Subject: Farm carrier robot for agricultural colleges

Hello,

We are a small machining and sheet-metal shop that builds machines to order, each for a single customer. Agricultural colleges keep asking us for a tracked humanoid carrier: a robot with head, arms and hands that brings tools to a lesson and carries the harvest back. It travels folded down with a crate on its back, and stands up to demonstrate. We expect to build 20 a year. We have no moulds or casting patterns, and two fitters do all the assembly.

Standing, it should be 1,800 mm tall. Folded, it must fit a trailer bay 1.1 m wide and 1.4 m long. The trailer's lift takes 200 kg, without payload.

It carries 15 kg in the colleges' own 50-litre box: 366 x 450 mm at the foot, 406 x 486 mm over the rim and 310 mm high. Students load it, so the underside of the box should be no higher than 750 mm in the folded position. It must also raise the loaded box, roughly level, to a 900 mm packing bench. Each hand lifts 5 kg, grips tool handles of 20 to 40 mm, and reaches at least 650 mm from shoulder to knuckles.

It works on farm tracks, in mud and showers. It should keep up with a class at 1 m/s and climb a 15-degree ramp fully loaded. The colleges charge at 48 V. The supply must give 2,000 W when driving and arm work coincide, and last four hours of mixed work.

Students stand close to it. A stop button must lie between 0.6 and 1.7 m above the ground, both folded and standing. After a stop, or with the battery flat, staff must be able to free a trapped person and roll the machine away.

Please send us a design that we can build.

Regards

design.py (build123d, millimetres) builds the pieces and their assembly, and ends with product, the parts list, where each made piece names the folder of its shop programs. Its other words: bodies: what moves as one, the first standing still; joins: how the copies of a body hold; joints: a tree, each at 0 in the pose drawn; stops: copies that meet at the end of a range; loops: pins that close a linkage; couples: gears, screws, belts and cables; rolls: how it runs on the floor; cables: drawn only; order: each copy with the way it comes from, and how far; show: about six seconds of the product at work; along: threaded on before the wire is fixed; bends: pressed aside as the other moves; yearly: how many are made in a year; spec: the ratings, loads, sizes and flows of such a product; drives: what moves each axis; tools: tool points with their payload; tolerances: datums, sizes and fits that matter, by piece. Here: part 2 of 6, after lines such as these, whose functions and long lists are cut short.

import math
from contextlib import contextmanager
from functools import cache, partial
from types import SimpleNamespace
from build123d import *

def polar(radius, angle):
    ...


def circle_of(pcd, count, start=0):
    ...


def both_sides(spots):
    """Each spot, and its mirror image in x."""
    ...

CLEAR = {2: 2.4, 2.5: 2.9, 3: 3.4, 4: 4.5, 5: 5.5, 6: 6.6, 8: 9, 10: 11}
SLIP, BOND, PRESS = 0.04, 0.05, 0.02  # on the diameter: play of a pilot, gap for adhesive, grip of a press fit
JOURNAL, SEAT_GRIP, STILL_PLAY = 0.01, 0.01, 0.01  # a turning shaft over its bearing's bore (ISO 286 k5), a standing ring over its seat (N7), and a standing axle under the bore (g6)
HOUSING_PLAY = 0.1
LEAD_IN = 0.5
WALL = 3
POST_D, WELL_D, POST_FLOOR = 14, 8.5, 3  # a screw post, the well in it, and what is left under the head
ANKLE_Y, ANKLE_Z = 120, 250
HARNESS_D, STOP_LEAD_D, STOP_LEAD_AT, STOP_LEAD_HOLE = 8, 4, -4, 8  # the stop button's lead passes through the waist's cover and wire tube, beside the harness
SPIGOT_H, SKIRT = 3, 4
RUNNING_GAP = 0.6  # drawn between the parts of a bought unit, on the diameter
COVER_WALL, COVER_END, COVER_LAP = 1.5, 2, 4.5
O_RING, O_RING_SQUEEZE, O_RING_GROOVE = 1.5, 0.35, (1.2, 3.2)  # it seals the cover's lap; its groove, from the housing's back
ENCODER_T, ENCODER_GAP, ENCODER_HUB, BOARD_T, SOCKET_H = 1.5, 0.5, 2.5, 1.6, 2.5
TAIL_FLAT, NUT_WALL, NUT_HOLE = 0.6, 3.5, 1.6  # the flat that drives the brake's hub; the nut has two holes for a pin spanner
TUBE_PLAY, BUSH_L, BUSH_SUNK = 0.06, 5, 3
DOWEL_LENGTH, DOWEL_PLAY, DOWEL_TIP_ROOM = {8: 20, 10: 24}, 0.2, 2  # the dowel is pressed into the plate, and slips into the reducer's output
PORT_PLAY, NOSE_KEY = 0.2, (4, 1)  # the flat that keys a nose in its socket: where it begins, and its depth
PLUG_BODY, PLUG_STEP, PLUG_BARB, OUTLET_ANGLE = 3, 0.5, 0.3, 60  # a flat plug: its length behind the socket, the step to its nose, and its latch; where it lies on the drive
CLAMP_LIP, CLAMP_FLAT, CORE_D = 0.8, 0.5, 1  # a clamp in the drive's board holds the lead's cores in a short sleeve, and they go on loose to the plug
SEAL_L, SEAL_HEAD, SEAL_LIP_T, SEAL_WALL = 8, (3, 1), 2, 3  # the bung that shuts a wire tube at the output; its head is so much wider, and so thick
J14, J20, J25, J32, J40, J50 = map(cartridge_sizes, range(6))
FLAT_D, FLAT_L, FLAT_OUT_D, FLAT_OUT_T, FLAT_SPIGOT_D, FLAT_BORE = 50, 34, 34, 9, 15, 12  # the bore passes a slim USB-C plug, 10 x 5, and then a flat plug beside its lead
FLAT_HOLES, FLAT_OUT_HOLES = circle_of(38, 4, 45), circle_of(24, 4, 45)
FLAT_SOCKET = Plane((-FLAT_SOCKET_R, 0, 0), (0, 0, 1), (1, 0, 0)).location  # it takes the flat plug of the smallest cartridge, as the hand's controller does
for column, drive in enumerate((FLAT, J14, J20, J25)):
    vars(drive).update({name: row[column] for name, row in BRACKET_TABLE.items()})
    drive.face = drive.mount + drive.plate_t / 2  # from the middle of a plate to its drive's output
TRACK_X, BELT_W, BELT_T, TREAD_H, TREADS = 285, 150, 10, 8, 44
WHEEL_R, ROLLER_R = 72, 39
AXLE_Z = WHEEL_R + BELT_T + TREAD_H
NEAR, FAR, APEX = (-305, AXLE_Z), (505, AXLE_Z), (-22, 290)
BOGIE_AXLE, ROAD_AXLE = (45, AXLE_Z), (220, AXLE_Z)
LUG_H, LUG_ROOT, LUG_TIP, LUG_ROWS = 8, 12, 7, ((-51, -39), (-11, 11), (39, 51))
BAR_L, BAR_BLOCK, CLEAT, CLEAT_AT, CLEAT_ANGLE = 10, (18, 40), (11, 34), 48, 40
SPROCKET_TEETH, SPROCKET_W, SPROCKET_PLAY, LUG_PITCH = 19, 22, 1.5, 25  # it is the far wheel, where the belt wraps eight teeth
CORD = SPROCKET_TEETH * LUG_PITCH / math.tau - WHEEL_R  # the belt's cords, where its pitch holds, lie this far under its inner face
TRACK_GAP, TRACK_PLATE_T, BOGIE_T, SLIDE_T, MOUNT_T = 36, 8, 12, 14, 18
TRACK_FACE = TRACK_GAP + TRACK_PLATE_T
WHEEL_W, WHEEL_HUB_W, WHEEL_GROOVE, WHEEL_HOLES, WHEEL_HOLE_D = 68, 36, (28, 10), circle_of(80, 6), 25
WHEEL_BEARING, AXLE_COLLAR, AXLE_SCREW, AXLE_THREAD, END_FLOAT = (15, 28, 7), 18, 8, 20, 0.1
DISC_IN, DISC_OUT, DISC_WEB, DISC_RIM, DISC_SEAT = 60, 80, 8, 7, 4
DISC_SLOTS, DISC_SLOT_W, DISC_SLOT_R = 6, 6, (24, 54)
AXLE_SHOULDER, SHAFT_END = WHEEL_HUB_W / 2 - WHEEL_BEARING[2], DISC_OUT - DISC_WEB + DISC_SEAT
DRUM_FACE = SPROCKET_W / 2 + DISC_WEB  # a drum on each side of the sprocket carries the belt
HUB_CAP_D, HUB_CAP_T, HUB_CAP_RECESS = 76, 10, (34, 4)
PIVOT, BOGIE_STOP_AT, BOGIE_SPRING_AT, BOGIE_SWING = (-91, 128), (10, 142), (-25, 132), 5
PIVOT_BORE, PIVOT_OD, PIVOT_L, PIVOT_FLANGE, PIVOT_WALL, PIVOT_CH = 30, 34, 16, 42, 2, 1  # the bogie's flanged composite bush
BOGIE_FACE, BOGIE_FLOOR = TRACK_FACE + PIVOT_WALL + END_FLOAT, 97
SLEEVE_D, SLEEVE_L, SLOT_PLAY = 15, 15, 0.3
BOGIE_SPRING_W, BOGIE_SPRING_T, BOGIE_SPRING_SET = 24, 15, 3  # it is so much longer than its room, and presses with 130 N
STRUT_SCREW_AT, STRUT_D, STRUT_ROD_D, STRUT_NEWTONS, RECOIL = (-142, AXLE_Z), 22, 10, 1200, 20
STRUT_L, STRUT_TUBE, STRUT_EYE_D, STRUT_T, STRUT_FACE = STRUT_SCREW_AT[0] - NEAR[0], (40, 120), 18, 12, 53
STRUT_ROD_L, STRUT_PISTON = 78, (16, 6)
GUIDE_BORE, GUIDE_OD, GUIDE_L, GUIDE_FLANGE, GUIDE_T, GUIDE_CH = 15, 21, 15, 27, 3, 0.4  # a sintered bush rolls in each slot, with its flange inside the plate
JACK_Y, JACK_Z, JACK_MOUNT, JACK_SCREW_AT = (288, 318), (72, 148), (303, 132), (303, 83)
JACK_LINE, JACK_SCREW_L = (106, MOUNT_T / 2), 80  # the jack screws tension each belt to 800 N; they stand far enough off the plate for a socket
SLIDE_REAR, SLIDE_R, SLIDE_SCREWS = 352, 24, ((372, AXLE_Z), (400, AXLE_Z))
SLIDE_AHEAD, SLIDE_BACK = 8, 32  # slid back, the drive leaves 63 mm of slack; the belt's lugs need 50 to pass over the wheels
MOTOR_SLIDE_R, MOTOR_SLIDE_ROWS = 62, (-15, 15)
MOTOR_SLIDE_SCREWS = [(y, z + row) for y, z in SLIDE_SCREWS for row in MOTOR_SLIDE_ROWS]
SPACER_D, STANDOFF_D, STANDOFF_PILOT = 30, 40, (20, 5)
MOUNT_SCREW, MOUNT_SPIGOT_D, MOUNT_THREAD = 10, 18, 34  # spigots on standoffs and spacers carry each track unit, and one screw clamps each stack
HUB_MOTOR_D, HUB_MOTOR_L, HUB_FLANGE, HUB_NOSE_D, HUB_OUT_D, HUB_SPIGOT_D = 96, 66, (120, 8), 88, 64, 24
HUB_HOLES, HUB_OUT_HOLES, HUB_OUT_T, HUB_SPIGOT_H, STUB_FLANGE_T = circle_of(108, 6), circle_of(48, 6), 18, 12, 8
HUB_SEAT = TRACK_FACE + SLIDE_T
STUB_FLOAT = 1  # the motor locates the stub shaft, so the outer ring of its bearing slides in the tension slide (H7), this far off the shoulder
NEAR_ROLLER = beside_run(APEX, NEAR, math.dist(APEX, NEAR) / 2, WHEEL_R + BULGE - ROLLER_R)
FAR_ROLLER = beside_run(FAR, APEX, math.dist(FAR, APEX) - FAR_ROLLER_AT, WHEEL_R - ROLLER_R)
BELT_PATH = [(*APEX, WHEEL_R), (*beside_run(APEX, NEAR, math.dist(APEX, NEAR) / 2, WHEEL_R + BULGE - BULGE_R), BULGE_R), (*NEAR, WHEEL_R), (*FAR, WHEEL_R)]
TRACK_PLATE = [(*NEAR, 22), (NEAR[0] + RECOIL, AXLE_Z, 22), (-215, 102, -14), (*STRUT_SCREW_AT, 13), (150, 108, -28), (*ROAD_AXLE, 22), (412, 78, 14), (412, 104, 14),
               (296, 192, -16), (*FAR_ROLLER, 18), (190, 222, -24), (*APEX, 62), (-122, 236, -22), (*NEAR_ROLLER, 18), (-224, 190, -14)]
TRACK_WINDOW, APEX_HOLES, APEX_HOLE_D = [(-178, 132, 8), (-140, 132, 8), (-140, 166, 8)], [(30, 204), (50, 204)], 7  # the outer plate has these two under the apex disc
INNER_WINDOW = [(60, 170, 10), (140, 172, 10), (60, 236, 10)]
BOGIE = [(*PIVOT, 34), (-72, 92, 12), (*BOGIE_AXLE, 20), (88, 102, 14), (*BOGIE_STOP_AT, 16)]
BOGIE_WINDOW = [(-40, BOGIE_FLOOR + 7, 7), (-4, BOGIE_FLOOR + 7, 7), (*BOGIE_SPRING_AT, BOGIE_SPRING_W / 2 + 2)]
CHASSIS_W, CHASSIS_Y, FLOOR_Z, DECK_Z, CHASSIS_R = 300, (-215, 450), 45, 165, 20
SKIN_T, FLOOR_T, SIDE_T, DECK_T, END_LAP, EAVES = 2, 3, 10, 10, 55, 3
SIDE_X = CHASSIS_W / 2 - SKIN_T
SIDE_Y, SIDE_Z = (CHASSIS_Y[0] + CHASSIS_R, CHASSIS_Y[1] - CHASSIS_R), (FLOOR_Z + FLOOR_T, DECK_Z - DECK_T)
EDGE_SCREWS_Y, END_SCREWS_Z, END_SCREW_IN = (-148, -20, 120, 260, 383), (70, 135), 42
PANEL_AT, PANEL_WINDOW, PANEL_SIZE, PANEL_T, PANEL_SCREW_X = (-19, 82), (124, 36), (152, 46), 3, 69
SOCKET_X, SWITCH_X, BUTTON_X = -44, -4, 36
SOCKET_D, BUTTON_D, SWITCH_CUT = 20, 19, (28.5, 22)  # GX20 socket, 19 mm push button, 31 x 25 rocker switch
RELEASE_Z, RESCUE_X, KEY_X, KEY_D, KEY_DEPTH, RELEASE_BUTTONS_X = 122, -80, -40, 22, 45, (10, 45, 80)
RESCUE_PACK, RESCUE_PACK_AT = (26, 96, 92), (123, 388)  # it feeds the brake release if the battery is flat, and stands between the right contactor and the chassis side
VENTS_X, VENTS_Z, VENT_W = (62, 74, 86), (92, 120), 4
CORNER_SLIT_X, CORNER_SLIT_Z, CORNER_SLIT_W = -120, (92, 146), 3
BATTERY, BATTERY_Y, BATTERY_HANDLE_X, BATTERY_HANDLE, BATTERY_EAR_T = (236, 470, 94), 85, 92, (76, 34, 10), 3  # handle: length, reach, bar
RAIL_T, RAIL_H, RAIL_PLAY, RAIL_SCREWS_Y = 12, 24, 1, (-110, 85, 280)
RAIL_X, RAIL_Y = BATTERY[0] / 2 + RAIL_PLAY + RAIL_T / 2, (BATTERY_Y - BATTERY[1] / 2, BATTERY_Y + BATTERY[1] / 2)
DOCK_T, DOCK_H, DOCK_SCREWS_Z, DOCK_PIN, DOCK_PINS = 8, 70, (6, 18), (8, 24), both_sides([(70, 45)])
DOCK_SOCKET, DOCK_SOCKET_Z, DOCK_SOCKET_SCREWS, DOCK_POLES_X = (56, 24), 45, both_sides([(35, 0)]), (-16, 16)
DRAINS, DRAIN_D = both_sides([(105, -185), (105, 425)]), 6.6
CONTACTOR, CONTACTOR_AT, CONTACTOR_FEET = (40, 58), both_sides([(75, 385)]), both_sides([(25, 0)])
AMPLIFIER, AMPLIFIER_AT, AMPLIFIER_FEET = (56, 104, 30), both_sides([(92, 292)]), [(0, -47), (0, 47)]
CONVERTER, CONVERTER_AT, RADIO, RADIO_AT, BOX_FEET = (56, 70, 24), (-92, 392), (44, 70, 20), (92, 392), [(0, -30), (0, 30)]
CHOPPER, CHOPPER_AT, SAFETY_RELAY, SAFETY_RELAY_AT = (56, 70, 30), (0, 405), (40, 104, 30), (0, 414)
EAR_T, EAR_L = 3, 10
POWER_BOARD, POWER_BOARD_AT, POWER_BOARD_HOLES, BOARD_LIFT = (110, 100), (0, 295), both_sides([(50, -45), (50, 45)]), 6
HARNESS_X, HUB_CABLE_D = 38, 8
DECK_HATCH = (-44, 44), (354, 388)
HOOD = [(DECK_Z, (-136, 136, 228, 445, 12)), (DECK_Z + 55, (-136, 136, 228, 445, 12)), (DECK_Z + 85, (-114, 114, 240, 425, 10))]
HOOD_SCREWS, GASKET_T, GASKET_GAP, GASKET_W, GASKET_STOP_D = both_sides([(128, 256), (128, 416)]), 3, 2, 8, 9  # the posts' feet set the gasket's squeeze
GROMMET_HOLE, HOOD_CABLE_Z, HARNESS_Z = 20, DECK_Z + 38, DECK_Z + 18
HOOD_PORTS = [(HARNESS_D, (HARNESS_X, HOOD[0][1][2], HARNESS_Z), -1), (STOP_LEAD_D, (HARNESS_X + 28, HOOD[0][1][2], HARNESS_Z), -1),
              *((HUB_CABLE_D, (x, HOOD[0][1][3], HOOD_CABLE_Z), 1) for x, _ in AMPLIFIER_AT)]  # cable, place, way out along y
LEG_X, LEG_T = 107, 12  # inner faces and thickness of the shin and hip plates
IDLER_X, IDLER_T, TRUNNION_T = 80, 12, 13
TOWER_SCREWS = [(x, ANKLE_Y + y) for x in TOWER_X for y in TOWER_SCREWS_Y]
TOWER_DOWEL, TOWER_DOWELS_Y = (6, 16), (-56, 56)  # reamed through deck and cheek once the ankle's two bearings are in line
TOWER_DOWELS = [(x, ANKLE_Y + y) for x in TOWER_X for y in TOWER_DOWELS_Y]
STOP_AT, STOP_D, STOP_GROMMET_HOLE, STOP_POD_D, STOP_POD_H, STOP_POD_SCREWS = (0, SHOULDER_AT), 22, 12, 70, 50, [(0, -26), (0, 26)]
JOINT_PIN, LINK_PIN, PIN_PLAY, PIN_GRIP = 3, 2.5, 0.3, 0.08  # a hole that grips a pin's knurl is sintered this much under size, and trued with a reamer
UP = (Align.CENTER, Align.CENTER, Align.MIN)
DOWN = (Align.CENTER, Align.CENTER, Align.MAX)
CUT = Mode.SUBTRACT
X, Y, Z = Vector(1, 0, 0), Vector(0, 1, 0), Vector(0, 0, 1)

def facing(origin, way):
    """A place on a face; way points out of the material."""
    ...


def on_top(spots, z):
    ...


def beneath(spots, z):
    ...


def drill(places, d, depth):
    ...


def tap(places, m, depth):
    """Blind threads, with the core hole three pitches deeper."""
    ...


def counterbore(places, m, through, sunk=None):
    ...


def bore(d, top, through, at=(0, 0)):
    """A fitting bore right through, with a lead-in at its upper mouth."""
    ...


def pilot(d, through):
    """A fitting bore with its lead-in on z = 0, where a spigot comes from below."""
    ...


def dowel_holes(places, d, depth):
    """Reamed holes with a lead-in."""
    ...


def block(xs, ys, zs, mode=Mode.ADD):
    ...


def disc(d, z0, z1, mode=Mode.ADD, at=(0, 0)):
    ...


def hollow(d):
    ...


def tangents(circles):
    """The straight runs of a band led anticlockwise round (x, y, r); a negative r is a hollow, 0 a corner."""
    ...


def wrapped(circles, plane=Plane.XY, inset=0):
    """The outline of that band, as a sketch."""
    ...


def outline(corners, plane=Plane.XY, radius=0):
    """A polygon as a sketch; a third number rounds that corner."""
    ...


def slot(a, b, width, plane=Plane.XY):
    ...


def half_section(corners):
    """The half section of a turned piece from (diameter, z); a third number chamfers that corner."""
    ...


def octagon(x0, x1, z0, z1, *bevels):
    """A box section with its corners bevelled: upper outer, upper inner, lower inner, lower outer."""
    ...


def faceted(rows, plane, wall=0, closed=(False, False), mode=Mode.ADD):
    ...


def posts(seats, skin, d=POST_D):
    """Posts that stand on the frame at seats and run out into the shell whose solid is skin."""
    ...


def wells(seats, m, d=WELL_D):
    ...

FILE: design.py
def make_reducer_output(j):
    cup = j.shaft_flange_d + RUNNING_GAP
    with BuildPart() as output:
        revolve(half_section([(j.tube_bore, SPIGOT_H, LEAD_IN), (j.spigot_d - SLIP, SPIGOT_H, LEAD_IN), (j.spigot_d - SLIP, 0), (j.out_d, 0, LEAD_IN), (j.out_d, -j.out_t - SKIRT),
                              (cup, -j.out_t - SKIRT), (cup, -j.out_t), (j.tube_d, -j.out_t, LEAD_IN), (j.tube_d, 0), (j.tube_bore, 0)]), Axis.Z)
        drill(on_top(j.out_holes, 0), j.out_screw, j.out_t - 1.5)
        if j.dowel:
            dowel_holes(on_top([j.dowel_at], 0), j.dowel + DOWEL_PLAY, DOWEL_LENGTH[j.dowel] - LEG_T + DOWEL_TIP_ROOM)
    return output.part


def make_wave_generator(j):
    with BuildPart() as generator:
        disc(j.shaft_flange_d, j.input_z, -j.out_t - 0.6)
        disc(j.shaft_bore + 3, j.input_z, 0, CUT)
        drill(beneath(j.shaft_holes, j.input_z), j.shaft_screw, 3 * j.shaft_screw)
    return generator.part


def make_motor_housing(j):
    lap, ledge, stator, seat = j.lap_d, j.motor_d - j.motor_rim, j.motor_d + BOND, j.bearing[1]
    near, far = (j.back_z + z for z in O_RING_GROOVE)
    with BuildPart() as housing:
        revolve(half_section([(j.pilot_d, -j.seat, 0.3), (j.od, -j.seat, 0.3), (j.od, -j.mount, 0.3), (j.body_d - HOUSING_PLAY, -j.mount),
                              (j.body_d - HOUSING_PLAY, j.back_z + COVER_LAP, LEAD_IN), (lap, j.back_z + COVER_LAP),
                              (lap, far), (j.groove_d, far), (j.groove_d, near), (lap, near), (lap, j.back_z, LEAD_IN),
                              (seat, j.back_z, 0.3), (seat, j.bulkhead_z), (ledge, j.bulkhead_z), (ledge, j.stack_z - j.stack), (stator, j.stack_z - j.stack),
                              (stator, -j.length - 1.5), (j.pilot_d, -j.length - 0.5)]), Axis.Z)
        drill(on_top(j.holes, -j.seat), CLEAR[j.screw], j.collar_t)
        drill(beneath(j.cover_holes + j.brake_holes, j.back_z), j.cover_screw, j.bulkhead_z - j.back_z)
        drill(beneath([j.motor_lead], j.back_z), j.lead_hole, j.bulkhead_z - j.back_z)
    return housing.part


def make_stator(j):
    with BuildPart() as stator:
        disc(j.motor_d, j.stack_z, j.stack_z - j.stack)
        for face, out in ((j.stack_z, 1), (j.stack_z - j.stack, -1)):
            disc(j.motor_d - 2 * j.motor_rim, face, face + out * j.overhang)
            with Locations((0, 0, face + out * j.overhang)):
                with PolarLocations(j.motor_d / 3, j.slots):
                    Box(j.motor_d / 3, 0.8, 1.5 * j.overhang, mode=CUT)  # between the coils
        hollow(j.stator_bore)
    return stator.part


def make_rotor(j):
    with BuildPart() as rotor:
        disc(j.stator_bore - 2 * j.air_gap, j.stack_z, j.stack_z - j.stack)
        hollow(j.rotor_bore)
    return rotor.part


def make_rotor_shaft(j):
    nose, shoulder, seat, journal, tail = j.shaft_bore + 3 - SLIP, j.rotor_bore + 2.5, j.rotor_bore - BOND, j.bearing[0] + JOURNAL, j.tail_d - SLIP
    back, abutment, race, bush = j.input_z - j.shaft_flange_t, j.bearing[0] + 1.5, j.race_z + j.bearing[2], j.tail_z + BUSH_SUNK + BUSH_L
    with BuildPart() as shaft:
        revolve(half_section([(j.shaft_bore, j.input_z + SPIGOT_H), (nose, j.input_z + SPIGOT_H, 0.3), (nose, j.input_z), (j.shaft_flange_d, j.input_z, 0.3),
                              (j.shaft_flange_d, back, 0.3), (shoulder, back), (shoulder, j.stack_z), (seat, j.stack_z), (seat, j.stack_z - j.stack - 1),
                              (abutment, j.stack_z - j.stack - 2), (abutment, race), (journal, race), (journal, j.race_z + 1), (tail, j.race_z),
                              (tail, j.tail_z, 0.3), (j.bush_d, j.tail_z, 0.3), (j.bush_d, bush), (j.shaft_bore, bush)]), Axis.Z)
        block((j.tail_d / 2 - TAIL_FLAT, j.tail_d), (-j.tail_d, j.tail_d), (j.tail_z, j.race_z - 0.5), CUT)
        drill(on_top(j.shaft_holes, j.input_z), CLEAR[j.shaft_screw], j.shaft_flange_t)
    return shaft.part


def make_shaft_nut(j):
    """Clamps the motor's encoder ring, the brake's hub and the bearing's inner ring against the shaft's shoulder."""
    with BuildPart() as nut:
        disc(j.tail_d + 2 * NUT_WALL, 0, j.nut_t)
        hollow(j.tail_d)
        drill(on_top(circle_of(j.tail_d + NUT_WALL, 2), j.nut_t), NUT_HOLE, j.nut_t)
    return nut.part


def tail_thread(j, male, start, end):
    return [{"male": male, "d": j.tail_d, "pitch": j.nut_pitch, "from": [0, 0, start], "to": [0, 0, end]}]


def make_wire_tube(j):
    with BuildPart() as tube:
        disc(j.tube_d - TUBE_PLAY, j.tube_z, 0)
        hollow(j.tube_bore)
    return tube.part


def make_brake_body(j):
    """Its recess is centred by the bearing's flange, and clamps it to the housing."""
    with BuildPart() as body:
        disc(j.body_d - 5, j.back_z, j.brake_z)
        disc(j.flange_d + SLIP, j.back_z, j.race_z, CUT)
        hollow(j.hub_d + 2.6)
        disc(j.cover_pcd - 2 * j.cover_screw - 1 + RUNNING_GAP, j.race_z - 1.2, j.race_z - 3.8, CUT)
        drill(on_top(j.cover_holes, j.back_z), CLEAR[j.cover_screw], j.brake_t)
        counterbore(beneath(j.brake_holes, j.brake_z), j.cover_screw, j.brake_t, j.brake_screw_z - j.brake_z)
        extrude(slot(j.motor_lead, [2 * v for v in j.motor_lead], j.lead_hole, Plane.XY.offset(j.brake_z)), j.brake_t, mode=CUT)  # the motor's leads pass here
    return body.part


def make_brake_disc(j):
    flat = j.tail_d / 2 - TAIL_FLAT + SLIP / 2
    with BuildPart() as rotor:
        disc(j.hub_d, j.race_z, j.nut_z + ENCODER_T)
        disc(j.cover_pcd - 2 * j.cover_screw - 1, j.race_z - 1.5, j.race_z - 3.5)
        disc(j.tail_d, j.race_z, j.race_z - 1, CUT)
        with BuildSketch(Plane.XY.offset(j.race_z)):
            Circle(j.tail_d / 2)
            with Locations((flat, 0)):
                Rectangle(j.tail_d, j.tail_d, align=(Align.MIN, Align.CENTER), mode=CUT)
        extrude(amount=-j.brake_t, mode=CUT)
    return rotor.part


def make_encoder_ring(j, on_output):
    """The output's ring has a hub, which is pressed onto the wire tube as far as its lip."""
    top, seat = j.tail_z - ENCODER_GAP, j.tube_d - TUBE_PLAY - PRESS
    with BuildPart() as ring:
        if on_output:
            revolve(half_section([(j.tube_bore, top - ENCODER_T), (j.tail_d + 4, top - ENCODER_T), (j.tail_d + 4, top), (j.bush_d - 0.6, top), (j.bush_d - 0.6, top + ENCODER_HUB),
                                  (seat, top + ENCODER_HUB, 0.3), (seat, j.tube_z), (j.tube_bore, j.tube_z)]), Axis.Z)
        else:
            disc(j.tail_d + 13, j.nut_z, j.nut_z + ENCODER_T)
            hollow(j.tail_d)
    return ring.part


def make_flat_plug(width, height, nose):
    """The socket's mouth is x = 0. A missing corner keys its nose, and a barb on each side latches it; nothing stands out beyond its body."""
    y, z = width / 2 - PLUG_STEP, height / 2 - PLUG_STEP
    with BuildPart() as plug:
        block((-PLUG_BODY, 0), *about((width, height)))
        extrude(outline([(-y, -z), (y, -z), (y, z - PLUG_STEP), (y - PLUG_STEP, z), (-y, z)], Plane.YZ), nose)
        extrude(outline([(1.5, -y - PLUG_BARB), (3, -y), (3, y), (1.5, y + PLUG_BARB)]), z / 2, both=True)
    return plug.part


def clamp_hole(j, z):
    """The hole in the middle of a drive, with the flat that keeps its clamp from turning."""
    with BuildSketch(Plane.XY.offset(z)) as sketch:
        Circle(j.tube_bore / 2)
        with Locations((0, j.tube_bore / 2 - CLAMP_FLAT)):
            Rectangle(j.tube_bore, j.tube_bore, align=(Align.CENTER, Align.MIN), mode=CUT)
    return sketch.sketch


def make_servo_drive(j):
    face, r, plug = j.board_z, j.board_r, j.plug
    with BuildPart() as drive:
        disc(2 * r, face, face - BOARD_T)
        for spot in j.cover_holes:
            disc(2 * j.cover_screw + 1, j.brake_z, j.drive_z, at=spot)
        block((-2, 2), (j.tail_d / 2 - 2, j.tail_d / 2 + 2), (face, face + 1))  # reads the output ring
        block((-2, 2), (-j.tail_d / 2 - 4, -j.tail_d / 2 - 6.5), (face, j.nut_z - ENCODER_GAP))  # reads the motor ring
        for spot in (j.motor_lead, j.brake_lead):  # sockets
            disc(j.lead_hole + 1, face, face + SOCKET_H, at=spot)
        with Locations(Rot(0, 0, -OUTLET_ANGLE) * Pos(0.62 * r, 0, face - BOARD_T)):
            Box(0.45 * r, 0.6 * r, 2, align=DOWN)  # power stage and controller
        block((1 - r, plug.nose - r), about([plug.port + 2])[0], (j.drive_z + 0.2, j.port[2] + plug.port / 2 + 0.5))
        if j.tube_plug:  # the outlet lies flat on the drive's back, with its mouth toward the axis
            width, height, nose = j.tube_plug
            with Locations(j.outlet):
                Box(nose + 1, width + 1, height + 0.6, align=(Align.MIN, Align.CENTER, Align.CENTER))
            add(make_flat_plug(*j.tube_plug).moved(j.outlet), mode=CUT)
            extrude(clamp_hole(j, face), -BOARD_T, mode=CUT)
        else:  # the harness goes on from a second socket, on the axis
            disc(plug.port + 3, face, j.drive_z + 0.2)
        for port in j.ports:
            add(make_drive_plug(plug).moved(port), mode=CUT)
        drill(on_top(j.cover_holes, j.brake_z), CLEAR[j.cover_screw], j.drive_t)
    return drive.part


def make_drive_plug(plug):
    """The outside of the cover is x = 0."""
    with BuildPart() as body:
        block((-plug.out, -0.5), *about((plug.w, plug.h)))
        with Locations(facing((-0.5, 0, 0), X)):
            Cylinder((plug.port - PORT_PLAY) / 2, plug.nose + 0.5, align=UP)
        block((NOSE_KEY[0], plug.nose), (plug.port / 2 - NOSE_KEY[1], plug.port), about([plug.port])[0], CUT)
    return body.part


def lead_ways(j):
    for x, d in j.tube_leads:
        disc(d, j.end_z, SEAL_L, CUT, (x, 0))


def make_lead_clamp(j):
    """Shuts round the lead, and snaps into the drive's board: pull and twist end here, and don't reach the plug."""
    face, back, rim, barb = j.board_z, j.board_z - BOARD_T, j.tube_bore + 2 * CLAMP_LIP, j.tube_bore + 2 * PLUG_BARB
    with BuildPart() as clamp:
        disc(rim, back, back - CLAMP_LIP)
        extrude(clamp_hole(j, face), -BOARD_T)
        with Locations((0, 0, face)):
            Cone(barb / 2, j.tube_bore / 2 - CLAMP_FLAT, CLAMP_LIP, align=UP)
        block(about([rim])[0], (j.tube_bore / 2 - CLAMP_FLAT, rim), (face, face + CLAMP_LIP), CUT)
        lead_ways(j)
    return clamp.part


def make_tube_seal(j):
    """Squeezed into the bore of the output's spigot, it shuts the wire tube and grips what leads it has. A blind one is a cup."""
    (wider, head), d, foot = SEAL_HEAD, j.tube_bore + PIN_GRIP, SPIGOT_H - SEAL_L
    with BuildPart() as seal:
        revolve(half_section([(0, foot), (d, foot, LEAD_IN), (d, 0), (j.tube_bore + j.seal_lip, SEAL_LIP_T), (d, SEAL_LIP_T), (d, SPIGOT_H),
                              (j.tube_bore + wider, SPIGOT_H), (j.tube_bore + wider, SPIGOT_H + head, LEAD_IN), (0, SPIGOT_H + head)]), Axis.Z)
        lead_ways(j)
        if not j.tube_leads:
            disc(j.tube_bore - 2 * SEAL_WALL, foot, SPIGOT_H + head - SEAL_WALL, CUT)
    return seal.part


def make_cover_ring(j):
    with BuildPart() as ring:
        with Locations((0, 0, j.back_z + sum(O_RING_GROOVE) / 2)):
            Torus((j.groove_d + O_RING) / 2, O_RING / 2)
    return ring.part


def make_joint_cover(j):
    """A cup on an O-ring: plugs and a grommet fill all its holes."""
    outside, inside, mouth, centre = j.body_d - 0.2, j.body_d - 2 * COVER_WALL, j.back_z + COVER_LAP - 0.3, 0 if j.tube_plug else j.plug.port
    with BuildPart() as cover:
        revolve(half_section([(inside, mouth, 0.3), (outside, mouth), (outside, j.end_z, 1), (centre, j.end_z), (centre, j.drive_z), (inside, j.drive_z)]), Axis.Z)
        drill(beneath(j.cover_holes, j.end_z), CLEAR[j.cover_screw], COVER_END)
        drill([facing(j.port, -X)], j.plug.port, 2 * COVER_WALL)
        if j is J32:
            drill(beneath([(STOP_LEAD_AT, 0)], j.end_z), STOP_LEAD_HOLE, COVER_END)
    return cover.part


def make_flat_actuator_case():
    with BuildPart() as case:
        revolve(half_section([(FLAT_BORE, 0), (FLAT_D, 0, LEAD_IN), (FLAT_D, FLAT_L - 1, 1), (FLAT_OUT_D + RUNNING_GAP, FLAT_L - 1),
                              (FLAT_OUT_D + RUNNING_GAP, FLAT_L - FLAT_OUT_T - 0.3), (FLAT_BORE, FLAT_L - FLAT_OUT_T - 0.3)]), Axis.Z)
        drill(beneath(FLAT_HOLES, 0), 3, 10)
        add(make_flat_plug(*J14.tube_plug).moved(FLAT_SOCKET), mode=CUT)
    return case.part


def make_flat_actuator_output():
    spigot = FLAT_SPIGOT_D - SLIP
    with BuildPart() as output:
        revolve(half_section([(FLAT_BORE, FLAT_L - FLAT_OUT_T), (FLAT_OUT_D, FLAT_L - FLAT_OUT_T), (FLAT_OUT_D, FLAT_L, 0.3), (spigot, FLAT_L),
                              (spigot, FLAT_L + 2, 0.3), (FLAT_BORE, FLAT_L + 2)]), Axis.Z)
        drill(on_top(FLAT_OUT_HOLES, FLAT_L), 3, 8)
    return output.part


# Track unit


def along_belt(count, start=0):
    """Places on the belt's inner face, evenly spaced along its cords: x runs along it, y points into the loop."""
    runs, legs = tangents(BELT_PATH), []
    heading = lambda a, b: math.degrees(math.atan2(b.Y - a.Y, b.X - a.X))
    for (y, z, r), before, run in zip(BELT_PATH, runs[-1:] + runs, runs):
        legs += [(math.radians((heading(*run) - heading(*before)) % 360) * (r + CORD), Pos(y, z) * Rot(0, 0, heading(*before)), r),
                 ((run[1] - run[0]).length, Pos(run[0]) * Rot(0, 0, heading(*run)), 0)]
    spots = []
    for k in range(count):
        far = (k + start) * sum(leg[0] for leg in legs) / count
        for length, place, r in legs:
            if far <= length:
                spots.append(place * (Rot(0, 0, math.degrees(far / (r + CORD))) * Pos(0, -r) if r else Pos(far, 0)))
                break
            far -= length
    return spots


def make_track_belt():
    rise, middle = BELT_T / 2 + TREAD_H, -BELT_T - TREAD_H / 2 + BELT_T / 4
    with BuildPart() as bar:
        with Locations((0, middle, 0)):
            Box(BAR_L, rise, BELT_W - 2)
            Box(BAR_BLOCK[0], rise, BAR_BLOCK[1])
    with BuildPart() as cleats:
        for side in (1, -1):
            with BuildSketch(Plane.XZ.offset(BELT_T / 2)):
                with Locations((0, side * CLEAT_AT)):
                    SlotOverall(CLEAT[1], CLEAT[0], rotation=side * CLEAT_ANGLE)
            extrude(amount=rise - 1.5)
    with BuildPart() as lugs:
        for low, high in LUG_ROWS:
            extrude(outline([(-LUG_ROOT / 2, -2), (LUG_ROOT / 2, -2), (LUG_TIP / 2, LUG_H), (-LUG_TIP / 2, LUG_H)], Plane.XY.offset(low)), high - low)
    pattern = ((bar, TREADS, 0), (cleats, TREADS, 0.5), (lugs, 2 * TREADS, 0))
    with BuildPart() as belt:
        extrude(wrapped(BELT_PATH, inset=-BELT_T) - wrapped(BELT_PATH), BELT_W / 2, both=True)
        add([place * solid for feature, count, start in pattern for place in along_belt(count, start) for solid in feature.solids()], clean=False)
    return belt.part


def stop_slot(a, b, d):
    """The slot in which a round of diameter d goes from a to b, with play at its sides and none at its ends."""
    inward = (Vector(b) - Vector(a)).normalized() * SLOT_PLAY / 2
    return slot(tuple(Vector(a) + inward)[:2], tuple(Vector(b) - inward)[:2], d + SLOT_PLAY)


def make_track_plate(inner):
    with BuildPart() as plate:
        extrude(wrapped(TRACK_PLATE), TRACK_PLATE_T)
        for window in (TRACK_WINDOW, INNER_WINDOW) if inner else (TRACK_WINDOW,):
            extrude(wrapped(window), TRACK_PLATE_T, mode=CUT)
        extrude(stop_slot(NEAR, (NEAR[0] + RECOIL, AXLE_Z), GUIDE_OD), TRACK_PLATE_T, mode=CUT)
        through = lambda spots, d: drill(on_top(spots, TRACK_PLATE_T), d, TRACK_PLATE_T)
        through([ROAD_AXLE, NEAR_ROLLER, FAR_ROLLER], CLEAR[AXLE_SCREW])
        through([BOGIE_STOP_AT, BOGIE_SPRING_AT, STRUT_SCREW_AT, *(MOTOR_SLIDE_SCREWS if inner else SLIDE_SCREWS)], 8)
        through([JACK_SCREW_AT], 6)
        if not inner:
            through(APEX_HOLES, APEX_HOLE_D)
        dowel_holes(on_top([PIVOT, JACK_MOUNT], TRACK_PLATE_T), MOUNT_SPIGOT_D, TRACK_PLATE_T)
        bore(WHEEL_BEARING[1] - SEAT_GRIP, TRACK_PLATE_T, TRACK_PLATE_T, APEX)
    return plate.part


def make_bogie():
    swung = Vector(PIVOT) + (Vector(BOGIE_STOP_AT) - Vector(PIVOT)).rotate(Axis.Z, -BOGIE_SWING)
    with BuildPart() as bogie:
        extrude(wrapped(BOGIE), BOGIE_T)
        extrude(wrapped(BOGIE_WINDOW), BOGIE_T, mode=CUT)
        extrude(stop_slot(BOGIE_STOP_AT, swung, SLEEVE_D), BOGIE_T, mode=CUT)
        drill(on_top([BOGIE_AXLE], BOGIE_T), CLEAR[AXLE_SCREW], BOGIE_T)
        bore(PIVOT_OD - PRESS, BOGIE_T, BOGIE_T, PIVOT)
    return bogie.part


def make_pivot_bush():
    lead = PIVOT_CH * math.tan(math.radians(20))
    with BuildPart() as bush:
        with Locations((0, 0, PIVOT_WALL - PIVOT_L)):
            Cylinder(PIVOT_OD / 2, PIVOT_L, align=UP)
        chamfer(bush.edges().filter_by(GeomType.CIRCLE).sort_by(Axis.Z)[0], PIVOT_CH, lead, reference=bush.faces().filter_by(GeomType.CYLINDER)[0])
        Cylinder(PIVOT_FLANGE / 2, PIVOT_WALL, align=UP)
        Cylinder(PIVOT_BORE / 2, 3 * PIVOT_L, mode=CUT)
        fillet(bush.edges().filter_by(GeomType.CIRCLE).group_by(Axis.Z)[-1].sort_by(SortBy.RADIUS)[0], 0.9 * PIVOT_WALL)  # the bend
        with Locations((0, -PIVOT_FLANGE / 2, 0)):
            Box(0.1 + 0.008 * PIVOT_OD, PIVOT_FLANGE, 3 * PIVOT_L, mode=CUT)  # the joint
    return bush.part


def make_guide_bush():
    with BuildPart() as bush:
        with Locations((0, 0, GUIDE_T - GUIDE_L)):
            Cylinder(GUIDE_OD / 2, GUIDE_L, align=UP)
        Cylinder(GUIDE_FLANGE / 2, GUIDE_T, align=UP)
        Cylinder(GUIDE_BORE / 2, 3 * GUIDE_L, mode=CUT)
        rims = bush.edges().filter_by(GeomType.CIRCLE).group_by(Axis.Z)
        chamfer(rims[0] + rims[-1], GUIDE_CH)
    return bush.part


def make_pivot_sleeve():
    """The mounting screw clamps it to the track plate, and leaves the bogie free."""
    journal = PIVOT_BORE - SLIP
    with BuildPart() as sleeve:
        revolve(half_section([(MOUNT_SPIGOT_D, 0, LEAD_IN), (journal, 0, LEAD_IN), (journal, MOUNT_T, LEAD_IN), (MOUNT_SPIGOT_D, MOUNT_T, LEAD_IN)]), Axis.Z)
    return sleeve.part

def make_bogie_spring():
    """Hangs on its sleeve, which is the origin, and stands on the floor of the bogie's window."""
    half, foot = BOGIE_SPRING_W / 2, BOGIE_FLOOR - BOGIE_SPRING_SET - BOGIE_SPRING_AT[1]
    with BuildPart() as spring:
        extrude(wrapped([(0, 0, half), (2 - half, foot + 2, 2), (half - 2, foot + 2, 2)]), BOGIE_SPRING_T)
        hollow(SLEEVE_D)
    return spring.part


def strut_eye(length):
    """A flat eye on the origin, whose shank runs so far along x."""
    extrude(slot((0, 0), (length, 0), STRUT_EYE_D), STRUT_T / 2, both=True)
    hollow(AXLE_SCREW + 0.1)


def make_strut_tube():
    """Its eye is the origin."""
    (start, end), (piston_d, piston_l), piston = STRUT_TUBE, STRUT_PISTON, STRUT_L - STRUT_ROD_L
    with BuildPart() as tube:
        with Locations(facing((end, 0, 0), X)):
            Cylinder(STRUT_D / 2, end - start, align=DOWN)
        chamfer(tube.edges().filter_by(GeomType.CIRCLE), 2)
        strut_eye(start)
        drill([facing((end, 0, 0), X)], STRUT_ROD_D + 0.1, end - piston)
        drill([facing((piston + 1, 0, 0), X)], piston_d + 0.1, piston_l + RECOIL + 2)
    return tube.part


def make_strut_rod():
    """Its eye is the origin, and it points to -x."""
    piston_d, piston_l = STRUT_PISTON
    with BuildPart() as rod:
        with Locations(facing((-STRUT_EYE_D / 2, 0, 0), X)):
            Cylinder(STRUT_ROD_D / 2, STRUT_ROD_L - STRUT_EYE_D / 2, align=DOWN)
        with Locations(facing((-STRUT_ROD_L, 0, 0), X)):
            Cylinder(piston_d / 2, piston_l, align=DOWN)
        strut_eye(-STRUT_EYE_D / 2)
    return rod.part


def slide_slot(row):
    first, last = (y - FAR[0] for y, _ in SLIDE_SCREWS)
    return slot((first - SLIDE_AHEAD, row), (last + SLIDE_BACK, row), CLEAR[8])


def make_tension_slide():
    """Steadies the sprocket's stub shaft, which is the origin; z = 0 lies on the track plate. It is locked last, where the shaft puts it."""
    (_, seat_d, seat_w), rear = WHEEL_BEARING, SLIDE_REAR - FAR[0]
    with BuildPart() as slide:
        extrude(wrapped([(0, 0, SLIDE_R), (rear + 4, SLIDE_R - 4, 4), (rear + 4, 4 - SLIDE_R, 4)]), SLIDE_T)
        extrude(slide_slot(0), SLIDE_T, mode=CUT)
        pilot(seat_d + STILL_PLAY, seat_w + STUB_FLOAT)
        hollow(seat_d - 4)
    return slide.part


def make_motor_slide():
    """Carries the hub motor, whose axis is the origin; z = 0 lies on the inner track plate."""
    rear, half = SLIDE_REAR - FAR[0], MOTOR_SLIDE_ROWS[1] + 12
    with BuildPart() as slide:
        extrude(wrapped([(0, 0, MOTOR_SLIDE_R), (rear + 4, half - 4, 4), (rear + 4, 4 - half, 4)]), SLIDE_T)
        for row in MOTOR_SLIDE_ROWS:
            extrude(slide_slot(row), SLIDE_T, mode=CUT)
        bore(HUB_NOSE_D, SLIDE_T, SLIDE_T)
        drill(on_top(HUB_HOLES, SLIDE_T), 6, SLIDE_T)
    return slide.part


def make_jack_block():
    with BuildPart() as jack:
        extrude(outline([(y, z) for y, z in zip(JACK_Y + JACK_Y[::-1], (JACK_Z[0], JACK_Z[0], JACK_Z[1], JACK_Z[1]))], radius=4), MOUNT_T)
        bore(MOUNT_SPIGOT_D, MOUNT_T, MOUNT_T, JACK_MOUNT)
        drill(on_top([JACK_SCREW_AT], MOUNT_T), CLEAR[6], MOUNT_T)
        drill([facing((JACK_Y[0], *JACK_LINE), -X)], 6, JACK_Y[1] - JACK_Y[0])
    return jack.part


def make_grooved_wheel(radius, holes=(), on_shaft=False):
    """Dished on both sides. It has a seat for a bearing in each, or is pressed on its shaft."""
    _, seat_d, _ = WHEEL_BEARING
    d, root, cup, w, g, hub = 2 * radius, 2 * (radius - WHEEL_GROOVE[1]), 2 * (radius - DISC_RIM), WHEEL_W / 2, WHEEL_GROOVE[0] / 2, WHEEL_HUB_W / 2
    centre = [(AXLE_COLLAR, hub, LEAD_IN)] if on_shaft else [(seat_d - PRESS, hub, LEAD_IN), (seat_d - PRESS, AXLE_SHOULDER), (seat_d - 4, AXLE_SHOULDER)]
    half = [(root, g), (d, g), (d, w, 1), (cup, w, LEAD_IN), (cup, hub), *centre]
    with BuildPart() as wheel:
        revolve(half_section(half + [(a, -z, *c) for a, z, *c in half[::-1]]), Axis.Z)
        if holes:
            drill(on_top(holes, hub), WHEEL_HOLE_D, WHEEL_HUB_W)
    return wheel.part


def make_axle(half_length, shoulder, turns=False):
    """An axle or shaft with a bearing against each side of its collar, and a screw in each end."""
    d, _, seat_w = WHEEL_BEARING
    collar, journal = (AXLE_COLLAR + 2 * PRESS, d + JOURNAL) if turns else (AXLE_COLLAR, d - STILL_PLAY)
    half = [(collar, shoulder, 0.3), (journal, shoulder), (journal, shoulder + seat_w), (d - SLIP, shoulder + seat_w + 1), (d - SLIP, half_length, LEAD_IN), (0, half_length)]
    with BuildPart() as axle:
        revolve(half_section(half + [(a, -z, *c) for a, z, *c in half[::-1]]), Axis.Z)
        tap([Pos(0, 0, half_length), facing((0, 0, -half_length), -Z)], AXLE_SCREW, AXLE_THREAD)
    return axle.part


def make_stub_shaft():
    d, _, seat_w = WHEEL_BEARING
    face, back, end, spigot = DRUM_FACE, DRUM_FACE + STUB_FLANGE_T, SHAFT_END, HUB_SPIGOT_D - SLIP
    with BuildPart() as stub:
        revolve(half_section([(0, face - HUB_SPIGOT_H), (spigot, face - HUB_SPIGOT_H, LEAD_IN), (spigot, face), (HUB_OUT_D, face, LEAD_IN), (HUB_OUT_D, back, LEAD_IN),
                              (AXLE_COLLAR, back), (AXLE_COLLAR, TRACK_FACE), (d + JOURNAL, TRACK_FACE), (d + JOURNAL, TRACK_FACE + seat_w),
                              (d - SLIP, TRACK_FACE + seat_w + 1), (d - SLIP, end, LEAD_IN), (0, end)]), Axis.Z)
        drill(on_top(HUB_OUT_HOLES, back), CLEAR[6], STUB_FLANGE_T)
        tap([Pos(0, 0, end)], AXLE_SCREW, AXLE_THREAD)
    return stub.part


def make_sprocket_drum():
    d, root, cup, face, g, w = 2 * WHEEL_R, 2 * (WHEEL_R - WHEEL_GROOVE[1]), 2 * (WHEEL_R - DISC_RIM), SPROCKET_W / 2, WHEEL_GROOVE[0] / 2, WHEEL_W / 2
    with BuildPart() as drum:
        revolve(half_section([(HUB_SPIGOT_D, face, LEAD_IN), (root, face, LEAD_IN), (root, g), (d, g, LEAD_IN), (d, w, 1), (cup, w, LEAD_IN), (cup, DRUM_FACE), (HUB_SPIGOT_D, DRUM_FACE, LEAD_IN)]), Axis.Z)
        drill(on_top(HUB_OUT_HOLES, DRUM_FACE), CLEAR[6], DISC_WEB)
    return drum.part


def make_idler_disc():
    d, web, cup = 2 * WHEEL_R, DISC_OUT - DISC_WEB, 2 * (WHEEL_R - DISC_RIM)
    with BuildPart() as idler:
        revolve(half_section([(cup, DISC_IN, LEAD_IN), (d, DISC_IN, 1), (d, DISC_OUT, 1), (CLEAR[AXLE_SCREW], DISC_OUT), (CLEAR[AXLE_SCREW], SHAFT_END),
                              (WHEEL_BEARING[0], SHAFT_END), (WHEEL_BEARING[0], web, LEAD_IN), (cup, web)]), Axis.Z)
        for inner, outer in zip(*(circle_of(2 * r, DISC_SLOTS, 30) for r in DISC_SLOT_R)):
            extrude(slot(inner, outer, DISC_SLOT_W, Plane.XY.offset(web)), DISC_WEB, mode=CUT)
    return idler.part


def make_sprocket():
    root, flank = WHEEL_R - LUG_H - SPROCKET_PLAY, LUG_ROOT / 2 + SPROCKET_PLAY
    gap = outline([(root, -LUG_TIP / 2 - SPROCKET_PLAY, 3.5), (WHEEL_R + 1, -flank), (WHEEL_R + 1, flank), (root, LUG_TIP / 2 + SPROCKET_PLAY, 3.5)])
    with BuildPart() as sprocket:
        with BuildSketch():
            Circle(WHEEL_R - 0.2)
            with PolarLocations(0, SPROCKET_TEETH):
                add(gap, mode=CUT)
        extrude(amount=SPROCKET_W / 2, both=True)
        drill(on_top(HUB_OUT_HOLES, SPROCKET_W / 2), CLEAR[6], SPROCKET_W)
        drill(on_top(circle_of(90, 6, 30), SPROCKET_W / 2), 20, SPROCKET_W)
        bore(HUB_SPIGOT_D, SPROCKET_W / 2, SPROCKET_W)
    return sprocket.part


def make_hub_cap(screw, d=HUB_CAP_D, neck=(0, 0)):
    (recess_d, recess), (neck_d, neck_l) = HUB_CAP_RECESS, neck
    foot, top = [(neck_d, 0, LEAD_IN), (neck_d, neck_l)] if neck_l else [], neck_l + HUB_CAP_T
    with BuildPart() as cap:
        revolve(half_section([(CLEAR[screw], 0), *foot, (d, neck_l, LEAD_IN), (d, top, 2), (recess_d, top, 1), (recess_d, top - recess), (CLEAR[screw], top - recess)]), Axis.Z)
    return cap.part


def make_spacer(d, bore_d, length):
    with BuildPart() as spacer:
        disc(d, 0, length)
        hollow(bore_d)
    return spacer.part


def make_axle_ring(half_length):
    """Keeps a wheel's bearing against the axle's collar."""
    return make_spacer(AXLE_COLLAR, WHEEL_BEARING[0] + 0.2, half_length - WHEEL_HUB_W / 2 - END_FLOAT)


def make_track_spacer():
    """Its short spigot goes into the inner plate."""
    spigot, inner, outer = MOUNT_SPIGOT_D - HOUSING_PLAY, -TRACK_GAP - TRACK_PLATE_T / 2 + 0.5, TRACK_FACE + MOUNT_T - 1
    with BuildPart() as spacer:
        revolve(half_section([(CLEAR[MOUNT_SCREW], inner), (spigot, inner, LEAD_IN), (spigot, -TRACK_GAP), (SPACER_D, -TRACK_GAP, LEAD_IN), (SPACER_D, TRACK_GAP, LEAD_IN),
                              (spigot, TRACK_GAP), (spigot, outer, LEAD_IN), (CLEAR[MOUNT_SCREW], outer)]), Axis.Z)
    return spacer.part


def make_standoff():
    length, (pilot_d, pilot_l), spigot = TRACK_X - TRACK_FACE - MOUNT_T - SIDE_X, STANDOFF_PILOT, MOUNT_SPIGOT_D - HOUSING_PLAY
    end = length + MOUNT_T + TRACK_PLATE_T / 2
    with BuildPart() as standoff:
        revolve(half_section([(0, -pilot_l), (pilot_d - SLIP, -pilot_l, LEAD_IN), (pilot_d - SLIP, 0), (STANDOFF_D, 0, LEAD_IN), (STANDOFF_D, length, LEAD_IN),
                              (spigot, length), (spigot, end, LEAD_IN), (0, end)]), Axis.Z)
        tap([Pos(0, 0, end)], MOUNT_SCREW, MOUNT_THREAD)
        tap([facing((0, 0, -pilot_l), -Z)], MOUNT_SCREW, 24)
    return standoff.part


def make_hub_motor_case():
    (flange_d, flange_t), face = HUB_FLANGE, -DRUM_FACE
    seat, nose, cavity, floor = -HUB_SEAT, HUB_NOSE_D - SLIP, HUB_OUT_D + RUNNING_GAP, face - HUB_OUT_T - 0.3
    with BuildPart() as case:
        revolve(half_section([(0, seat - HUB_MOTOR_L), (HUB_MOTOR_D, seat - HUB_MOTOR_L, 3), (HUB_MOTOR_D, seat - flange_t), (flange_d, seat - flange_t, 1), (flange_d, seat),
                              (nose, seat), (nose, face - 3, 1), (cavity, face - 3), (cavity, floor), (0, floor)]), Axis.Z)
        drill(on_top(HUB_HOLES, seat), CLEAR[6], flange_t)
    return case.part


def make_hub_motor_output():
    face = -DRUM_FACE
    with BuildPart() as output:
        disc(HUB_OUT_D, face - HUB_OUT_T, face)
        disc(HUB_SPIGOT_D - SLIP, face, face + HUB_SPIGOT_H)
        drill(on_top(HUB_OUT_HOLES, face), 6, 13)
    return output.part


# Chassis


def plan(xs, ys, radius, z=0):
    return outline([(xs[0], ys[0]), (xs[1], ys[0]), (xs[1], ys[1]), (xs[0], ys[1])], Plane.XY.offset(z), radius)


def about(size, centre=(0, 0)):
    return [(c - s / 2, c + s / 2) for c, s in zip(centre, size)]


def shifted(spots, *centres):
    return [(x + cx, y + cy) for cx, cy in centres for x, y in spots]


END_SCREWS = [(y, z) for y in (CHASSIS_Y[0] + END_SCREW_IN, CHASSIS_Y[1] - END_SCREW_IN) for z in END_SCREWS_Z]
EDGE_SCREWS = both_sides([(SIDE_X - SIDE_T / 2, y) for y in EDGE_SCREWS_Y])
RAIL_SCREWS = both_sides([(RAIL_X, y) for y in RAIL_SCREWS_Y])
DOCK_SCREWS = both_sides([(RAIL_X, z) for z in DOCK_SCREWS_Z])
DOCK = Plane((0, RAIL_Y[1], SIDE_Z[0]), -X, Y).location  # the battery's front face, at the floor
RELEASE = Plane((0, CHASSIS_Y[1], RELEASE_Z), -X, Y).location


def make_chassis_side():
    """Drawn in (y, z); both sides are the same piece."""
    with BuildPart() as side:
        extrude(plan(SIDE_Y, SIDE_Z, 0), SIDE_T)
        for spot in (PIVOT, JACK_MOUNT):
            bore(STANDOFF_PILOT[0], SIDE_T, SIDE_T, spot)
        drill(on_top(END_SCREWS, SIDE_T), 5, SIDE_T)
        tap([facing((y, SIDE_Z[1], SIDE_T / 2), Y) for y in EDGE_SCREWS_Y], 6, 12)
        tap([facing((y, SIDE_Z[0], SIDE_T / 2), -Y) for y in EDGE_SCREWS_Y], 5, 11)
    return side.part


def chassis_plan():
    """Inside the two ends, and over the sides between them."""
    inset, lap = SKIN_T + 0.3, END_LAP + 1
    with BuildSketch() as sketch:
        add(plan((inset - CHASSIS_W / 2, CHASSIS_W / 2 - inset), (CHASSIS_Y[0] + inset, CHASSIS_Y[1] - inset), CHASSIS_R - inset))
        add(plan((-SIDE_X - EAVES, SIDE_X + EAVES), (CHASSIS_Y[0] + lap, CHASSIS_Y[1] - lap), 2))
    return sketch.sketch


def make_floor():
    with BuildPart() as floor:
        extrude(chassis_plan(), FLOOR_T)
        drill(on_top(EDGE_SCREWS, FLOOR_T), CLEAR[5], FLOOR_T)
        drill(on_top(RAIL_SCREWS, FLOOR_T), CLEAR[5], FLOOR_T)
        drill(on_top(shifted(CONTACTOR_FEET, *CONTACTOR_AT), FLOOR_T), CLEAR[4], FLOOR_T)
        drill(on_top(shifted(BOX_FEET, CHOPPER_AT), FLOOR_T), 4, FLOOR_T)
        drill(on_top(shifted(BOX_FEET, RESCUE_PACK_AT), FLOOR_T), CLEAR[4], FLOOR_T)
        drill(on_top(DRAINS, FLOOR_T), DRAIN_D, FLOOR_T)
    return floor.part


def make_deck():
    with BuildPart() as deck:
        extrude(chassis_plan(), DECK_T)
        extrude(plan(*DECK_HATCH, 10), DECK_T, mode=CUT)
        through = lambda spots, d: drill(on_top(spots, DECK_T), d, DECK_T)
        through(EDGE_SCREWS, CLEAR[6])
        through(TOWER_SCREWS, CLEAR[8])
        dowel_holes(on_top(TOWER_DOWELS, DECK_T), TOWER_DOWEL[0], DECK_T)
        through(shifted(AMPLIFIER_FEET, *AMPLIFIER_AT) + shifted(BOX_FEET, CONVERTER_AT, RADIO_AT) + shifted([spot[::-1] for spot in AMPLIFIER_FEET], SAFETY_RELAY_AT) + HOOD_SCREWS, 4)
        through(shifted(POWER_BOARD_HOLES, POWER_BOARD_AT), 3)
    return deck.part


def make_chassis_end(rear):
    """Stands on z = 0 with its outer face on y = 0, and its legs toward +y."""
    height, half = DECK_Z - FLOOR_Z, CHASSIS_W / 2
    on_face = Plane((0, 0, -FLOOR_Z), X, -Y)
    with BuildPart() as end:
        extrude(outline([(half, END_LAP), (half, 0, CHASSIS_R), (-half, 0, CHASSIS_R), (-half, END_LAP), (-SIDE_X, END_LAP),
                         (-SIDE_X, SKIN_T, CHASSIS_R - SKIN_T), (SIDE_X, SKIN_T, CHASSIS_R - SKIN_T), (SIDE_X, END_LAP)]), height)
        drill([facing((half, END_SCREW_IN, z - FLOOR_Z), X) for z in END_SCREWS_Z], CLEAR[5], CHASSIS_W)
        if rear:
            extrude(on_face * plan(*about(PANEL_WINDOW, PANEL_AT), 4), -SKIN_T, mode=CUT)
            drill([on_face.location * Pos(x, z) for x, z in shifted(both_sides([(PANEL_SCREW_X, 0)]), PANEL_AT)], CLEAR[3], SKIN_T)
            for x in VENTS_X:
                extrude(slot((x, VENTS_Z[0]), (x, VENTS_Z[1]), VENT_W, on_face), -SKIN_T, mode=CUT)
            extrude(slot(*((CORNER_SLIT_X, z) for z in CORNER_SLIT_Z), CORNER_SLIT_W, on_face), -SKIN_T, mode=CUT)
        else:
            for xs, d in (([RESCUE_X], SOCKET_D), ([KEY_X], KEY_D), (RELEASE_BUTTONS_X, BUTTON_D)):
                drill([on_face.location * Pos(x, RELEASE_Z) for x in xs], d + 0.2, SKIN_T)
    return end.part


def make_panel():
    with BuildPart() as panel:
        extrude(plan(*about(PANEL_SIZE), 4), PANEL_T)
        extrude(plan(*about((SWITCH_CUT[0] + 0.2, SWITCH_CUT[1] + 0.2), (SWITCH_X, 0)), 0), PANEL_T, mode=CUT)
        drill([Pos(SOCKET_X, 0, PANEL_T)], SOCKET_D + 0.2, PANEL_T)
        drill([Pos(BUTTON_X, 0, PANEL_T)], BUTTON_D + 0.2, PANEL_T)
        drill(on_top(both_sides([(PANEL_SCREW_X, 0)]), PANEL_T), 3, PANEL_T)
    return panel.part


def make_panel_fitting(head_d, head_h, d, depth, hollow):
    """A round socket or button whose head seats on z = 0."""
    with BuildPart() as fitting:
        revolve(half_section([(0, -depth), (d, -depth, 1), (d, 0), (head_d, 0), (head_d, head_h, LEAD_IN), (0.66 * head_d, head_h), (0.66 * head_d, head_h - hollow), (0, head_h - hollow)]), Axis.Z)
    return fitting.part


def make_rocker_switch():
    with BuildPart() as switch:
        block(*about(SWITCH_CUT), (-17, 0))
        block((-15.5, 15.5), (-12.5, 12.5), (0, 2.2))
        extrude(outline([(-12, 2.2), (12, 2.2), (12, 6), (0, 3.5), (-12, 3)], Plane.XZ), 9.5, both=True)
        for side in (1, -1):  # the catches behind the panel
            block((side * SWITCH_CUT[0] / 2, side * (SWITCH_CUT[0] / 2 + 0.6)), (-4, 4), (-PANEL_T - 3, -PANEL_T - 0.1))
        with Locations(*[(x, y, -17) for x in (0, 10) for y in (-5.5, 5.5)]):
            Box(0.8, 6.3, 9, align=DOWN)
    return switch.part


def make_stop_button():
    with BuildPart() as button:
        revolve(half_section([(0, -20), (STOP_D, -20), (STOP_D, 0), (29.5, 0), (29.5, 11), (18, 11), (18, 20), (40, 24), (40, 34), (24, 39), (0, 39)]), Axis.Z)
    return button.part


def make_stop_contacts():
    with BuildPart() as contacts:
        block((-18, 18), (-15, 15), (-47, -14))
        disc(STOP_D, -20, -14, CUT)
    return contacts.part


def make_battery():
    (xs, (rear, front)), (length, reach, bar), middle = about(BATTERY[:2]), BATTERY_HANDLE, BATTERY[2] / 2
    on_front = lambda spots: [facing((x, front, z), Y) for x, z in spots]
    with BuildPart() as battery:
        extrude(plan(xs, (rear, front), 8), BATTERY[2])
        for side in (1, -1):
            block((side * (xs[1] - 16), side * (RAIL_X + RAIL_T / 2)), (rear - BATTERY_EAR_T, rear), (0, RAIL_H))
            edge = Plane.YZ.offset(side * BATTERY_HANDLE_X - bar / 2)
            extrude(edge * (plan((rear - reach, rear + bar), about([length], [middle])[0], bar) - plan((rear - reach + bar, rear), about([length - 2 * bar], [middle])[0], 3)), bar, dir=X)
        drill([facing((side * RAIL_X, rear - BATTERY_EAR_T, RAIL_H / 2), -Y) for side in (1, -1)], CLEAR[6], BATTERY_EAR_T)
        drill(on_front(DOCK_PINS), DOCK_PIN[0] + 0.5, DOCK_PIN[1])
        block(about([DOCK_SOCKET[0] + 1])[0], (front - 12, front), about([DOCK_SOCKET[1] + 1], [DOCK_SOCKET_Z])[0], CUT)  # its contacts lie in here, out of a finger's reach
    return battery.part


def make_battery_rail():
    """Drawn along the chassis and up from the floor."""
    with BuildPart() as rail:
        extrude(plan(RAIL_Y, (0, RAIL_H), 0), RAIL_T)
        tap([facing((y, 0, RAIL_T / 2), -Y) for y in RAIL_SCREWS_Y], 5, 11)
        tap([facing((RAIL_Y[0], RAIL_H / 2, RAIL_T / 2), -X)], 6, 15)
        tap([facing((RAIL_Y[1], z, RAIL_T / 2), X) for z in DOCK_SCREWS_Z], 5, 14)
    return rail.part


def make_battery_dock():
    """The plate that the battery stops on."""
    half = RAIL_X + RAIL_T / 2
    with BuildPart() as dock:
        extrude(outline([(-half, 0), (half, 0), (half, RAIL_H, 4), (half - 40, DOCK_H, 10), (40 - half, DOCK_H, 10), (-half, RAIL_H, 4)]), DOCK_T)
        extrude(plan(*about([size + 0.6 for size in DOCK_SOCKET], (0, DOCK_SOCKET_Z)), 1), DOCK_T, mode=CUT)
        drill(on_top(DOCK_SCREWS, DOCK_T), CLEAR[5], DOCK_T)
        drill(on_top(shifted(DOCK_SOCKET_SCREWS, (0, DOCK_SOCKET_Z)), DOCK_T), 4, DOCK_T)
        dowel_holes(beneath(DOCK_PINS, 0), DOCK_PIN[0] - SEAT_GRIP, DOCK_T)
    return dock.part


def make_battery_socket():
    """Its flange lies on z = 0, and its nose reaches through the dock into the battery."""
    with BuildPart() as socket:
        extrude(plan(*about((DOCK_SOCKET[0] + 26, DOCK_SOCKET[1] + 4)), 3), EAR_T)
        extrude(plan(*about(DOCK_SOCKET), 2, -DOCK_T - 11), DOCK_T + 11 + 16)
        drill(on_top(DOCK_SOCKET_SCREWS, EAR_T), CLEAR[4], EAR_T)
    return socket.part


def make_contactor():
    with BuildPart() as contactor:
        extrude(slot(*CONTACTOR_FEET, 16), 8)
        disc(CONTACTOR[0], 0, CONTACTOR[1])
        for y in (-11, 11):
            disc(9, CONTACTOR[1], CONTACTOR[1] + 28, at=(0, y))
        drill(on_top(CONTACTOR_FEET, 8), 4, 8)
    return contactor.part


def make_rescue_pack():
    with BuildPart() as pack:
        extrude(plan(*about(RESCUE_PACK[:2]), 3), RESCUE_PACK[2])
        drill(beneath(BOX_FEET, 0), 4, 8)
    return pack.part


def make_eared_box(size, feet):
    """An electronic unit in a finned case, with an ear at each end."""
    (xs, ys), height = about(size[:2]), size[2]
    with BuildPart() as unit:
        extrude(plan(xs, ys, 3), EAR_T)
        block(xs, (ys[0] + EAR_L, ys[1] - EAR_L), (EAR_T, height))
        with Locations((0, 0, height)):
            with GridLocations(8, 1, int(size[0] // 8) - 1, 1):
                Box(4, size[1], 8, mode=CUT)
        drill(on_top(feet, EAR_T), CLEAR[4], EAR_T)
    return unit.part


def make_board(size, holes):
    with BuildPart() as board:
        extrude(plan(*about(size), 0), BOARD_T)
        drill(on_top(holes, BOARD_T), 3.2, BOARD_T)
    return board.part


def harness_notch(y, z):
    return plan((HARNESS_X - HARNESS_D, HOOD_PORTS[1][1][0] + STOP_LEAD_D), (z - 10, HARNESS_Z - ANKLE_Z + HARNESS_D), 4).moved(Plane.XZ.offset(-y).location)


def make_hood():
    rows, seats = [(z, octagon(*box, *[bevel] * 4)) for z, (*box, bevel) in HOOD], on_top(HOOD_SCREWS, DECK_Z)
    with BuildPart() as hood:
        faceted(rows, Plane.XY)
        skin = hood.part
        faceted(rows, Plane.XY, WALL, (False, True), CUT)
        add(posts(seats, skin))
        block(*about((CHASSIS_W, 1000)), (DECK_Z, DECK_Z + GASKET_GAP), CUT)
        for spot in HOOD_SCREWS:
            disc(GASKET_STOP_D, DECK_Z, DECK_Z + GASKET_GAP, at=spot)
        wells([seat * Pos(0, 0, GASKET_GAP) for seat in seats], 4)
        drill(on_top(HOOD_SCREWS, DECK_Z + GASKET_GAP), CLEAR[4], GASKET_GAP)
        drill([facing(spot, Y * out) for _, spot, out in HOOD_PORTS], GROMMET_HOLE, 2 * WALL)
        drill([facing(Vector(spot) - Y * out * WALL, Y * out) for _, spot, out in HOOD_PORTS], 1.4 * GROMMET_HOLE, 1)
    return hood.part


def make_hood_gasket():
    *box, bevel = HOOD[0][1]
    edge = outline(octagon(*box, *[bevel] * 4))
    with BuildPart() as gasket:
        with BuildSketch():
            add(offset(edge, 1, mode=Mode.PRIVATE))
            add(offset(edge, 1 - GASKET_W, kind=Kind.INTERSECTION, mode=Mode.PRIVATE), mode=CUT)
            with Locations(*HOOD_SCREWS):
                Circle(POST_D / 2 + 0.5)
                Circle(GASKET_STOP_D / 2 + 0.5, mode=CUT)
        extrude(amount=GASKET_T)
    return gasket.part


# Ankle, shin, thigh and pelvis


def cartridge_seat(j, top, at=(0, 0)):
    """The bore for a cartridge's housing, and the threads round it."""
    bore(j.body_d, top, j.plate_t, at)
    drill(on_top(shifted(j.holes, at), top), j.screw, j.plate_t)


def trunnion_seat(j, at=(0, 0)):
    _, d, width = j.bearing
    bore(d - SEAT_GRIP, IDLER_T, width, at)
    disc(d - 4, 0, IDLER_T, CUT, at)


def output_seat(j, at=(0, 0), turn=0, dowelled=True):
    """The pilot bore, and the holes for the screws and the clocking dowel, that go on a reducer's output; turn is the dowel's angle."""
    bore(j.spigot_d, LEG_T, LEG_T, at)
    drill(on_top(shifted(circle_of(j.out_pcd, 6, 30 + turn), at), LEG_T), CLEAR[j.out_screw], LEG_T)
    if dowelled:
        dowel_holes(on_top(shifted([polar(j.out_pcd / 2, turn)], at), LEG_T), j.dowel - PRESS, LEG_T)
